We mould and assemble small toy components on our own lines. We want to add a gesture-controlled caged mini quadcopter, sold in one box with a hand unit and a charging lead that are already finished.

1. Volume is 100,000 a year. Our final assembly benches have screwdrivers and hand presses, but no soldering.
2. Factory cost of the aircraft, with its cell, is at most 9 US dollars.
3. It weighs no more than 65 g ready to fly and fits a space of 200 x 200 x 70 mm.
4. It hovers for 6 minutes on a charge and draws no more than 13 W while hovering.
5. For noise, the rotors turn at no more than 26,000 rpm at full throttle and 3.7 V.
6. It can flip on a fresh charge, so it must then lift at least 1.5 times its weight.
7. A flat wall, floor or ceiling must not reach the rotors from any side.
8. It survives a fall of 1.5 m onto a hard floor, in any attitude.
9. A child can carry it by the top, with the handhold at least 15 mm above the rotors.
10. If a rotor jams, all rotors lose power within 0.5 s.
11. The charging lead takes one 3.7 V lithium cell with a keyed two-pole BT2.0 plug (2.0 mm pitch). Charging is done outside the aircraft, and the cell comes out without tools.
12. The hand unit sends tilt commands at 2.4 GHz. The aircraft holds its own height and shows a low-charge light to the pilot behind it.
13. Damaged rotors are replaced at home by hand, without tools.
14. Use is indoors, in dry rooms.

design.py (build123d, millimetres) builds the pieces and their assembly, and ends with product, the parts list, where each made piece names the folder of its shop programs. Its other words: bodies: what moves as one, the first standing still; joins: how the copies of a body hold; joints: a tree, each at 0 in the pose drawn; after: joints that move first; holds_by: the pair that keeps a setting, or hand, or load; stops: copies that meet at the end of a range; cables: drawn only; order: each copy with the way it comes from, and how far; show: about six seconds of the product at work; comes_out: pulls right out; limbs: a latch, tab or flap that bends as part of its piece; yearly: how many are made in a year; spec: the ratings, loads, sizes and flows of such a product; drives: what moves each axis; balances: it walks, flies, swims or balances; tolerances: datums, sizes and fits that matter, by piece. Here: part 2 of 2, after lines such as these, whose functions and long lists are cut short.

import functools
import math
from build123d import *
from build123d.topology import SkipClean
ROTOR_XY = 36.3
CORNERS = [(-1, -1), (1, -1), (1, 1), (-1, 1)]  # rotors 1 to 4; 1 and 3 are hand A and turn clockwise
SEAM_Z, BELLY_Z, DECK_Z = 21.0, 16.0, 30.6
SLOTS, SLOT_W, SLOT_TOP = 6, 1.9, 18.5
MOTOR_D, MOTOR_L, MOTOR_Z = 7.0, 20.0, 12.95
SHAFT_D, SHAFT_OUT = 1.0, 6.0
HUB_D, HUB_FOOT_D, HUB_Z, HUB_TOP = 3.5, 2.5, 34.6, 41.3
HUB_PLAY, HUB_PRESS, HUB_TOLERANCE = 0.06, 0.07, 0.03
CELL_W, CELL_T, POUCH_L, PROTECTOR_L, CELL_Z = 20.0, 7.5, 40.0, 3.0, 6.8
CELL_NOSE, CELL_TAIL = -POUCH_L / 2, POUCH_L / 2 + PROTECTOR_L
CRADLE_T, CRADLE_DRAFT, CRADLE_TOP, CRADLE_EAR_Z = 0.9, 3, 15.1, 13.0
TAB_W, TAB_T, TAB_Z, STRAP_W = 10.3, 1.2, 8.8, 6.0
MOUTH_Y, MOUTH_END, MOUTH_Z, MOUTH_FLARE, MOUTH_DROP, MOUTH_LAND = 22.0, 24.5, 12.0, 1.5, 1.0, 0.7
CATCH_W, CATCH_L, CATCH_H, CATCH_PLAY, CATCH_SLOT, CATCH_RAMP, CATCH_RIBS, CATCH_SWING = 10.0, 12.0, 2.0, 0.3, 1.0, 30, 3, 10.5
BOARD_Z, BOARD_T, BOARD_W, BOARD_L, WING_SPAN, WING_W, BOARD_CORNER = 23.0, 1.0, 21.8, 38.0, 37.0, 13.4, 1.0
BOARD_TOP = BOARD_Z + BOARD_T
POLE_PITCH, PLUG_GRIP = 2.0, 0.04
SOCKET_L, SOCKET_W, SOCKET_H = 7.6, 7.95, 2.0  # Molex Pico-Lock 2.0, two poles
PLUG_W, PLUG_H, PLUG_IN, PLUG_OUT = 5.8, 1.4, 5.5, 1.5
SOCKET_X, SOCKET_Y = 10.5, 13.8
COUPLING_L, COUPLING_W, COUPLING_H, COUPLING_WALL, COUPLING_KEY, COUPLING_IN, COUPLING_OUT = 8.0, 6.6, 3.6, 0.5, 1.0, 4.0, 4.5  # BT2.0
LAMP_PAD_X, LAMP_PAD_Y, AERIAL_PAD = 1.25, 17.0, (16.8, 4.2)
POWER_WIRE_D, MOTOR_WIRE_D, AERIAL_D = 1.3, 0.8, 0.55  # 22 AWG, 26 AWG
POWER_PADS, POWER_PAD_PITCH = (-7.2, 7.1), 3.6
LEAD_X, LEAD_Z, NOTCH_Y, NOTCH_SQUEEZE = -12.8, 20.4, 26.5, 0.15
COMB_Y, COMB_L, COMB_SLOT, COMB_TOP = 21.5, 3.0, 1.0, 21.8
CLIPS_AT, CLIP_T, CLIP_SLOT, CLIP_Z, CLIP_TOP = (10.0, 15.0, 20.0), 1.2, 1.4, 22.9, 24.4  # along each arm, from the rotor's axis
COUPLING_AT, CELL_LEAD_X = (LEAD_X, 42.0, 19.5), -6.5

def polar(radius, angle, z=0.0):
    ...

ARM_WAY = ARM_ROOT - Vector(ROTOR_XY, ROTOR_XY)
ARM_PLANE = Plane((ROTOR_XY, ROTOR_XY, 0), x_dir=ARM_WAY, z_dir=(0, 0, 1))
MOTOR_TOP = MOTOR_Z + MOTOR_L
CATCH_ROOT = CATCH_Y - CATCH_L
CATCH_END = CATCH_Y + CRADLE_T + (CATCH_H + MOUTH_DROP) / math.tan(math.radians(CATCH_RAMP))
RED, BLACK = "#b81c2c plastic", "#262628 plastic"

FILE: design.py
MOTOR_A = "coreless brushed DC motor 720, 7 x 20 mm, 3.7 V 1.8 A, 0.75 ohm, 50000 rpm, clockwise, with suppressor capacitor"
MOTOR_B = MOTOR_A.replace("clockwise", "anticlockwise")

ROTORS = [(f"rotor {k + 1}", "AB"[k % 2], k // 2 + 1, corner) for k, corner in enumerate(CORNERS)]
LEAD_COLOURS = {"A": ("blue", "red"), "B": ("white", "black")}  # outer and inner pole; red and white are plus, on pin 1
ABOVE, BELOW = [0, 0, 1], [0, 0, -1]


def numbered(name, count):
    return [f"{name}-{n}" for n in range(1, count + 1)]


def put(copies, way, travel):
    return {"put": copies, "from": way, "travel": travel}


def spin(angle):
    return {name: -angle if hand == "A" else angle for name, hand, _, _ in ROTORS}


def wire(d, colour, way, corner=(1, 1), on_cell=0):
    """A cable through (point, direction) pairs, mirrored into a corner; the first on_cell of them go with the cell."""
    mirrored = lambda v: [round(a * sign, 2) for a, sign in zip(v, (*corner, 1))]
    bodies = ["cell"] * on_cell + ["airframe"] * (len(way) - on_cell)
    return {"d": d, "finish": f"{colour} plastic", "through": [[body, mirrored(point), mirrored(heading)] for body, (point, heading) in zip(bodies, way)]}


def motor_lead(corner, side, colour):
    """From the motor's foot up between two ribs of the cup, through the arm's clips and the shoulder to the plug."""
    inward, along, apart = polar(1, 225), ARM_WAY.normalized(), side * MOTOR_WIRE_D / 2
    in_pod = lambda r, z, angle=225: Vector(ROTOR_XY, ROTOR_XY, z) + polar(r, angle) + polar(apart, angle + 90)
    in_arm = lambda x: ARM_PLANE.from_local_coords((x, apart, CLIP_Z))
    plug, bend = Vector(SOCKET_X + PLUG_OUT, SOCKET_Y - side * POLE_PITCH / 2, BOARD_TOP + SOCKET_H / 2), 3.0 + apart
    return wire(MOTOR_WIRE_D, colour, [
        (in_pod(2.7, MOTOR_Z - 0.42), inward + Vector(0, 0, 0.25)), (in_pod(4.5, MOTOR_Z + 1.95), ABOVE), (in_pod(3.93, SLOT_TOP + 0.3, 222), ABOVE),
        (in_pod(3.93, SEAM_Z - 0.9, 222), ABOVE), (in_arm(6.8), along), (in_arm(CLIPS_AT[-1] + CLIP_T / 2), along),
        (plug + Vector(bend, bend + 2.5, -0.5), (0, -1, 0.3)), (plug + Vector(bend, bend, 0), (0, -1, 0)), (plug, (-1, 0, 0))], corner)


def power_lead(side, colour):
    """From under the board, through the comb and the notch, to the loose socket beside the tail hood, above and aside of the cell's way."""
    pad, bend, aft = Vector(POWER_PADS[0] + side * POWER_PAD_PITCH / 2, POWER_PADS[1], BOARD_Z), 3 * POWER_WIRE_D, (0, 1, 0)
    way = Vector(-0.6 - 0.2 * side, 1, 0).normalized()
    x, close = LEAD_X + side * POLE_PITCH / 2, LEAD_X + side * POWER_WIRE_D / 2
    return wire(POWER_WIRE_D, colour, [
        (pad, (-0.15 - 0.15 * side, 0, -1)), (pad + (way * (1.15 + 0.15 * side) + Vector(BELOW)) * bend, way), ((x, COMB_Y - COMB_L / 2, LEAD_Z - 0.5), aft), ((x, COMB_Y + COMB_L / 2, LEAD_Z - 0.5), aft),
        ((close, NOTCH_Y, LEAD_Z), aft), ((x, COUPLING_AT[1] - COUPLING_L, COUPLING_AT[2]), aft)])


def cell_lead(side, colour):
    """From the cell's tail, in a loop up to its plug."""
    start, end = Vector(CELL_LEAD_X + side * POWER_WIRE_D / 2, CELL_TAIL, CELL_Z + CELL_T / 2), Vector(COUPLING_AT) + Vector(side * POLE_PITCH / 2, COUPLING_OUT, 0)
    bend = (end.Z - start.Z) / 2
    return wire(POWER_WIRE_D, colour, [(start, (0, 1, 0)), ((end.X + 2, end.Y, start.Z), (-0.3, 1, 0)), (end + Vector(0.4, bend, -bend), ABOVE), (end, (0, -1, 0))], on_cell=1)


def aerial():
    x, y = AERIAL_PAD
    z = BOARD_TOP + 3.5
    return wire(AERIAL_D, "white", [((x, y, BOARD_TOP), ABOVE), ((x + 2, y - 3, z), (0.3, -1, 0)), ((x - 1.5, -y, z), (-1, 0, 0)), ((x - 20, -y, z), (-1, 0, 0))])


product = {
    "name": "Gesture-controlled caged toy quadcopter drone",
    "yearly": 100000,
    "pieces": {
        "Lower shell": {"folder": "lower_shell", "material": "ABS", "finish": BLACK},
        "Upper shell": {"folder": "upper_shell", "material": "ABS", "finish": BLACK},
        "Top disc": {"folder": "top_disc", "material": "ABS", "finish": "#38383b plastic"},
        "Cage": {"folder": "cage", "material": "PA6", "finish": RED},
        "Nose ball": {"folder": "nose_ball", "material": "ABS", "finish": "#303033 plastic"},
        "Tail lens": {"folder": "tail_lens", "material": "PC", "finish": "clear"},
        "Skid": {"folder": "skid", "material": "PP", "finish": RED},
        "Cell cradle": {"folder": "cell_cradle", "material": "PP", "finish": RED},
        "Propeller A": {"folder": "propeller_a", "material": "PA6", "finish": RED},
        "Propeller B": {"folder": "propeller_b", "material": "PA6", "finish": RED},
        "Flight board": {"folder": "flight_board", "material": "FR4", "finish": "green"},
        "Barometer foam": {"folder": "barometer_foam", "material": "foam", "finish": "dark grey foam"},
        "Cell pad": {"folder": "cell_pad", "material": "foam", "finish": "black foam"},
        "Motor A case": {"bought": MOTOR_A, "material": "steel", "finish": "nickel", "grams": 2.9},
        "Motor A rotor": {"bought": MOTOR_A, "material": "steel", "finish": "steel", "grams": 0.6},
        "Motor B case": {"bought": MOTOR_B, "material": "steel", "finish": "nickel", "grams": 2.9},
        "Motor B rotor": {"bought": MOTOR_B, "material": "steel", "finish": "steel", "grams": 0.6},
        "Cell": {"bought": "lithium polymer battery 752040, 3.7 V 0.5 Ah 25C, with a protection circuit that reads its own thermistor, taped, with a pull flag", "finish": "#323234 plastic", "grams": 13.5},
        "Cell plug": {"bought": "BT2.0 keyed plug, two poles, 9 A, 15 A peak, on the cell's 22 AWG lead", "material": "PA6", "finish": "white plastic", "grams": 0.3},
        "Power socket": {"bought": "BT2.0 keyed in-line socket, two poles, 9 A, 15 A peak, with 22 AWG lead", "material": "PA6", "finish": "white plastic", "grams": 0.7},
        "Motor socket": {"bought": "Molex Pico-Lock 2.0 keyed socket 205338-0002, two poles, 6.5 A", "material": "PA6", "finish": "white plastic", "grams": 0.15},
        "Motor plug": {"bought": "Molex Pico-Lock 2.0 keyed plug, two poles, 4 A on the motor's 26 AWG leads", "material": "PA6", "finish": "white plastic", "grams": 0.1},
        "Blue lamp": {"bought": "LED 3", "finish": "#2050ff plastic"},
        **{name: {"bought": "TAPPING 1.4x6"} for name in ("Board screw", "Pod screw")},
        "Body screw": {"bought": "TAPPING 1.4x8"},
    },
    "bodies": {
        "airframe": ["Lower shell-1"],
        "cell": ["Cell-1"],  # its lead is long enough to let it out before its plug is pulled
        **{name: [f"Propeller {hand}-{n}", f"Motor {hand} rotor-{n}"] for name, hand, n, _ in ROTORS},
    },
    "joins": [
        ["Cage-1", "Upper shell-1", "snap"],
        ["Top disc-1", "Upper shell-1", "glue"],
        ["Blue lamp-1", "Flight board-1", "solder"],
        ["Barometer foam-1", "Flight board-1", "glue"],  # at two edges only, so that the barometer's port stays open
        ["Cell pad-1", "Lower shell-1", "glue"],
        *[[f"Motor socket-{n}", "Flight board-1", "solder"] for n in range(1, 5)],
        ["Cell plug-1", "Power socket-1", "press"],  # this plug and the motors' hold by their contacts, and part by hand
        *[[f"Motor plug-{n}", f"Motor socket-{n}", "press"] for n in range(1, 5)],
        *[[f"Motor {hand} case-{n}", "Lower shell-1", "press"] for _, hand, n, _ in ROTORS],
        *[[f"Propeller {hand}-{n}", f"Motor {hand} rotor-{n}", "press"] for _, hand, n, _ in ROTORS],
    ],
    "joints": [
        *[{"name": name, "type": "hinge", "on": "airframe", "moves": name, "at": [sx * ROTOR_XY, sy * ROTOR_XY, MOTOR_TOP], "axis": [0, 0, 1]} for name, _, _, (sx, sy) in ROTORS],
        {"name": "cell", "type": "slide", "on": "airframe", "moves": "cell", "at": [0, 0, CELL_Z + CELL_T / 2], "axis": [0, 1, 0], "range": [0, MOUTH_END - CELL_NOSE],
         "comes_out": True, "after": {"cell catch": CATCH_SWING}, "holds_by": ["Cell cradle-1", "Cell-1"]},
    ],
    "limbs": [{"name": "cell catch", "of": "Cell cradle-1", "box": [[-(CATCH_W + CATCH_SLOT) / 2, CATCH_ROOT + CATCH_SLOT / 2, 0], [(CATCH_W + CATCH_SLOT) / 2, CATCH_END + 1, TAB_Z + 1]],
               "at": [0, CATCH_ROOT + CATCH_SLOT / 2, CELL_Z - CRADLE_T / 2], "axis": [-1, 0, 0], "range": [0, CATCH_SWING]}],
    "stops": [{"joint": "cell", "at": 0, "between": ["Cell-1", "Cell cradle-1"]}],
    # Estimates: the motor has 0.75 ohm and 0.69 mN m/A and runs free on 0.12 A, so it gives its rated torque at 1.8 A and its peak at 3.7 A.
    # 60 g hover at 21,000 rpm, 0.74 mN m and 1.2 A, with 1.2 W lost in each motor, which the slotted cup gives to the downwash.
    # Full throttle with the draw left free, after 0.07 ohm in the supply and as much in each branch: 27,800 rpm, 2.0 A and 105 g of lift on a fresh cell; 25,500 rpm, 1.7 A and 89 g at 3.7 V; 82 g at 3.5 V.
    "drives": [{"joint": name, "by": [f"Motor {hand} case-{n}", f"Motor {hand} rotor-{n}"], "rated": 0.0011, "peak": 0.0025, "speed": 156000} for name, hand, n, _ in ROTORS],
    "balances": True,
    # Rail VBAT: the cell, 3.7 V, 3.4 A in hover and at most 6 A, or 7 A for up to 1 s in a flip,
    # by cell plug and power socket (the only switch; 9 A, 15 A peak) and the 22 AWG power lead to J5 and fuse F1 (8 A).
    # Rail +3V0: regulator U5, 3.0 V, 40 mA, for controller U1, inertial chip U2, barometer U3 and radio U4, all on the board.
    # Motors 1 to 4: MOSFETs Q1 to Q4 (5 A), by sockets J1 to J4 with their plugs (4 A) and a pair of 26 AWG leads in each arm.
    # Jam: U1 reads each motor's current at its shunt (R31 to R34, 27 counts an ampere), limits it to 3.7 A, and cuts all four when one has drawn over 0.8 A for each volt on it, or over 2.5 A, for 0.2 s.
    # Draw: U1 adds up the four shunts and holds the motors to 6 A together, or to 7 A for up to 1 s in a flip, to spare F1.
    # Blue lamp: MOSFET Q5; it is soldered to the board as D5. Aerial: 31 mm of wire from the pad of W1, with a free end.
    # The aircraft has no brakes, encoders or stop button: the hand unit commands the landing.
    "cables": [
        *[motor_lead(corner, side, colour) for _, hand, _, corner in ROTORS for side, colour in zip((-1, 1), LEAD_COLOURS[hand])],
        *[lead(side, colour) for lead in (power_lead, cell_lead) for side, colour in ((-1, "black"), (1, "red"))],
        aerial(),
    ],
    "order": [
        {"put": ["Lower shell-1"]},
        # All soldering is done on the bench: the board comes with its sockets, its lamp and its power lead, which is laid into comb and notch from above
        {"group": "board", "steps": [{"put": ["Flight board-1"]}, put(numbered("Motor socket", 4), ABOVE, 8), put(["Blue lamp-1"], ABOVE, 8),
                                     put(["Power socket-1"], BELOW, 8), put(["Barometer foam-1"], ABOVE, 8)]},
        put(["@board"], ABOVE, 15),
        put(numbered("Board screw", 2), ABOVE, 15),
        # Each motor is pressed into its cup by itself, and its leads into the arm's clips
        *[put([f"Motor {hand} case-{n}", f"Motor {hand} rotor-{n}"], ABOVE, 15) for _, hand, n, _ in ROTORS],
        *[put([f"Motor plug-{n}"], [sx, 0, 0], 8) for n, (sx, _) in enumerate(CORNERS, 1)],
        put(["Nose ball-1", "Tail lens-1"], ABOVE, 20),
        put(["Upper shell-1"], ABOVE, 25),
        put(numbered("Pod screw", 4), BELOW, 20),
        put(["Cell pad-1"], BELOW, 10),
        put(numbered("Skid", 2), BELOW, 15),
        put(["Cell cradle-1"], BELOW, 20),
        put(numbered("Body screw", 4), BELOW, 22),
        put(["Top disc-1"], ABOVE, 12),
        put(["Cage-1"], ABOVE, 20),
        *[{"put": [f"Propeller A-{n}"], "path": [[0, 0, 4.5], [5.5 * way, 5.5 * way, 6], [0, 0, 22]]} for n, way in ((1, -1), (2, 1))],
        put(numbered("Propeller B", 2), ABOVE, 32),
        put(["Cell-1"], [0, 1, 0], 55),
        put(["Cell plug-1"], [0, 1, 0], 8),
    ],
    "show": [
        {"light": True, "seconds": 0.5},
        {"move": spin(360), "seconds": 1.5},
        {"move": spin(3240), "seconds": 3, "steady": True},
        {"move": spin(3600), "seconds": 1},
    ],
    # One core pin forms a hub's bore and ribs, so the band holds for both. The propellers are conditioned to room air before they are gauged and pressed on.
    "tolerances": {f"Propeller {hand}": {"features": [{"at": [0, 0, HUB_Z + 1], "d": SHAFT_D + HUB_PLAY, "size": [-HUB_TOLERANCE, HUB_TOLERANCE]}]} for hand in "AB"},
    "spec": {"grams": 60, "size": [190, 190, 62], "volts": 3.7, "watts": 13, "run_hours": 0.1, "rpm": 26000, "use": "toy, indoor"},
}
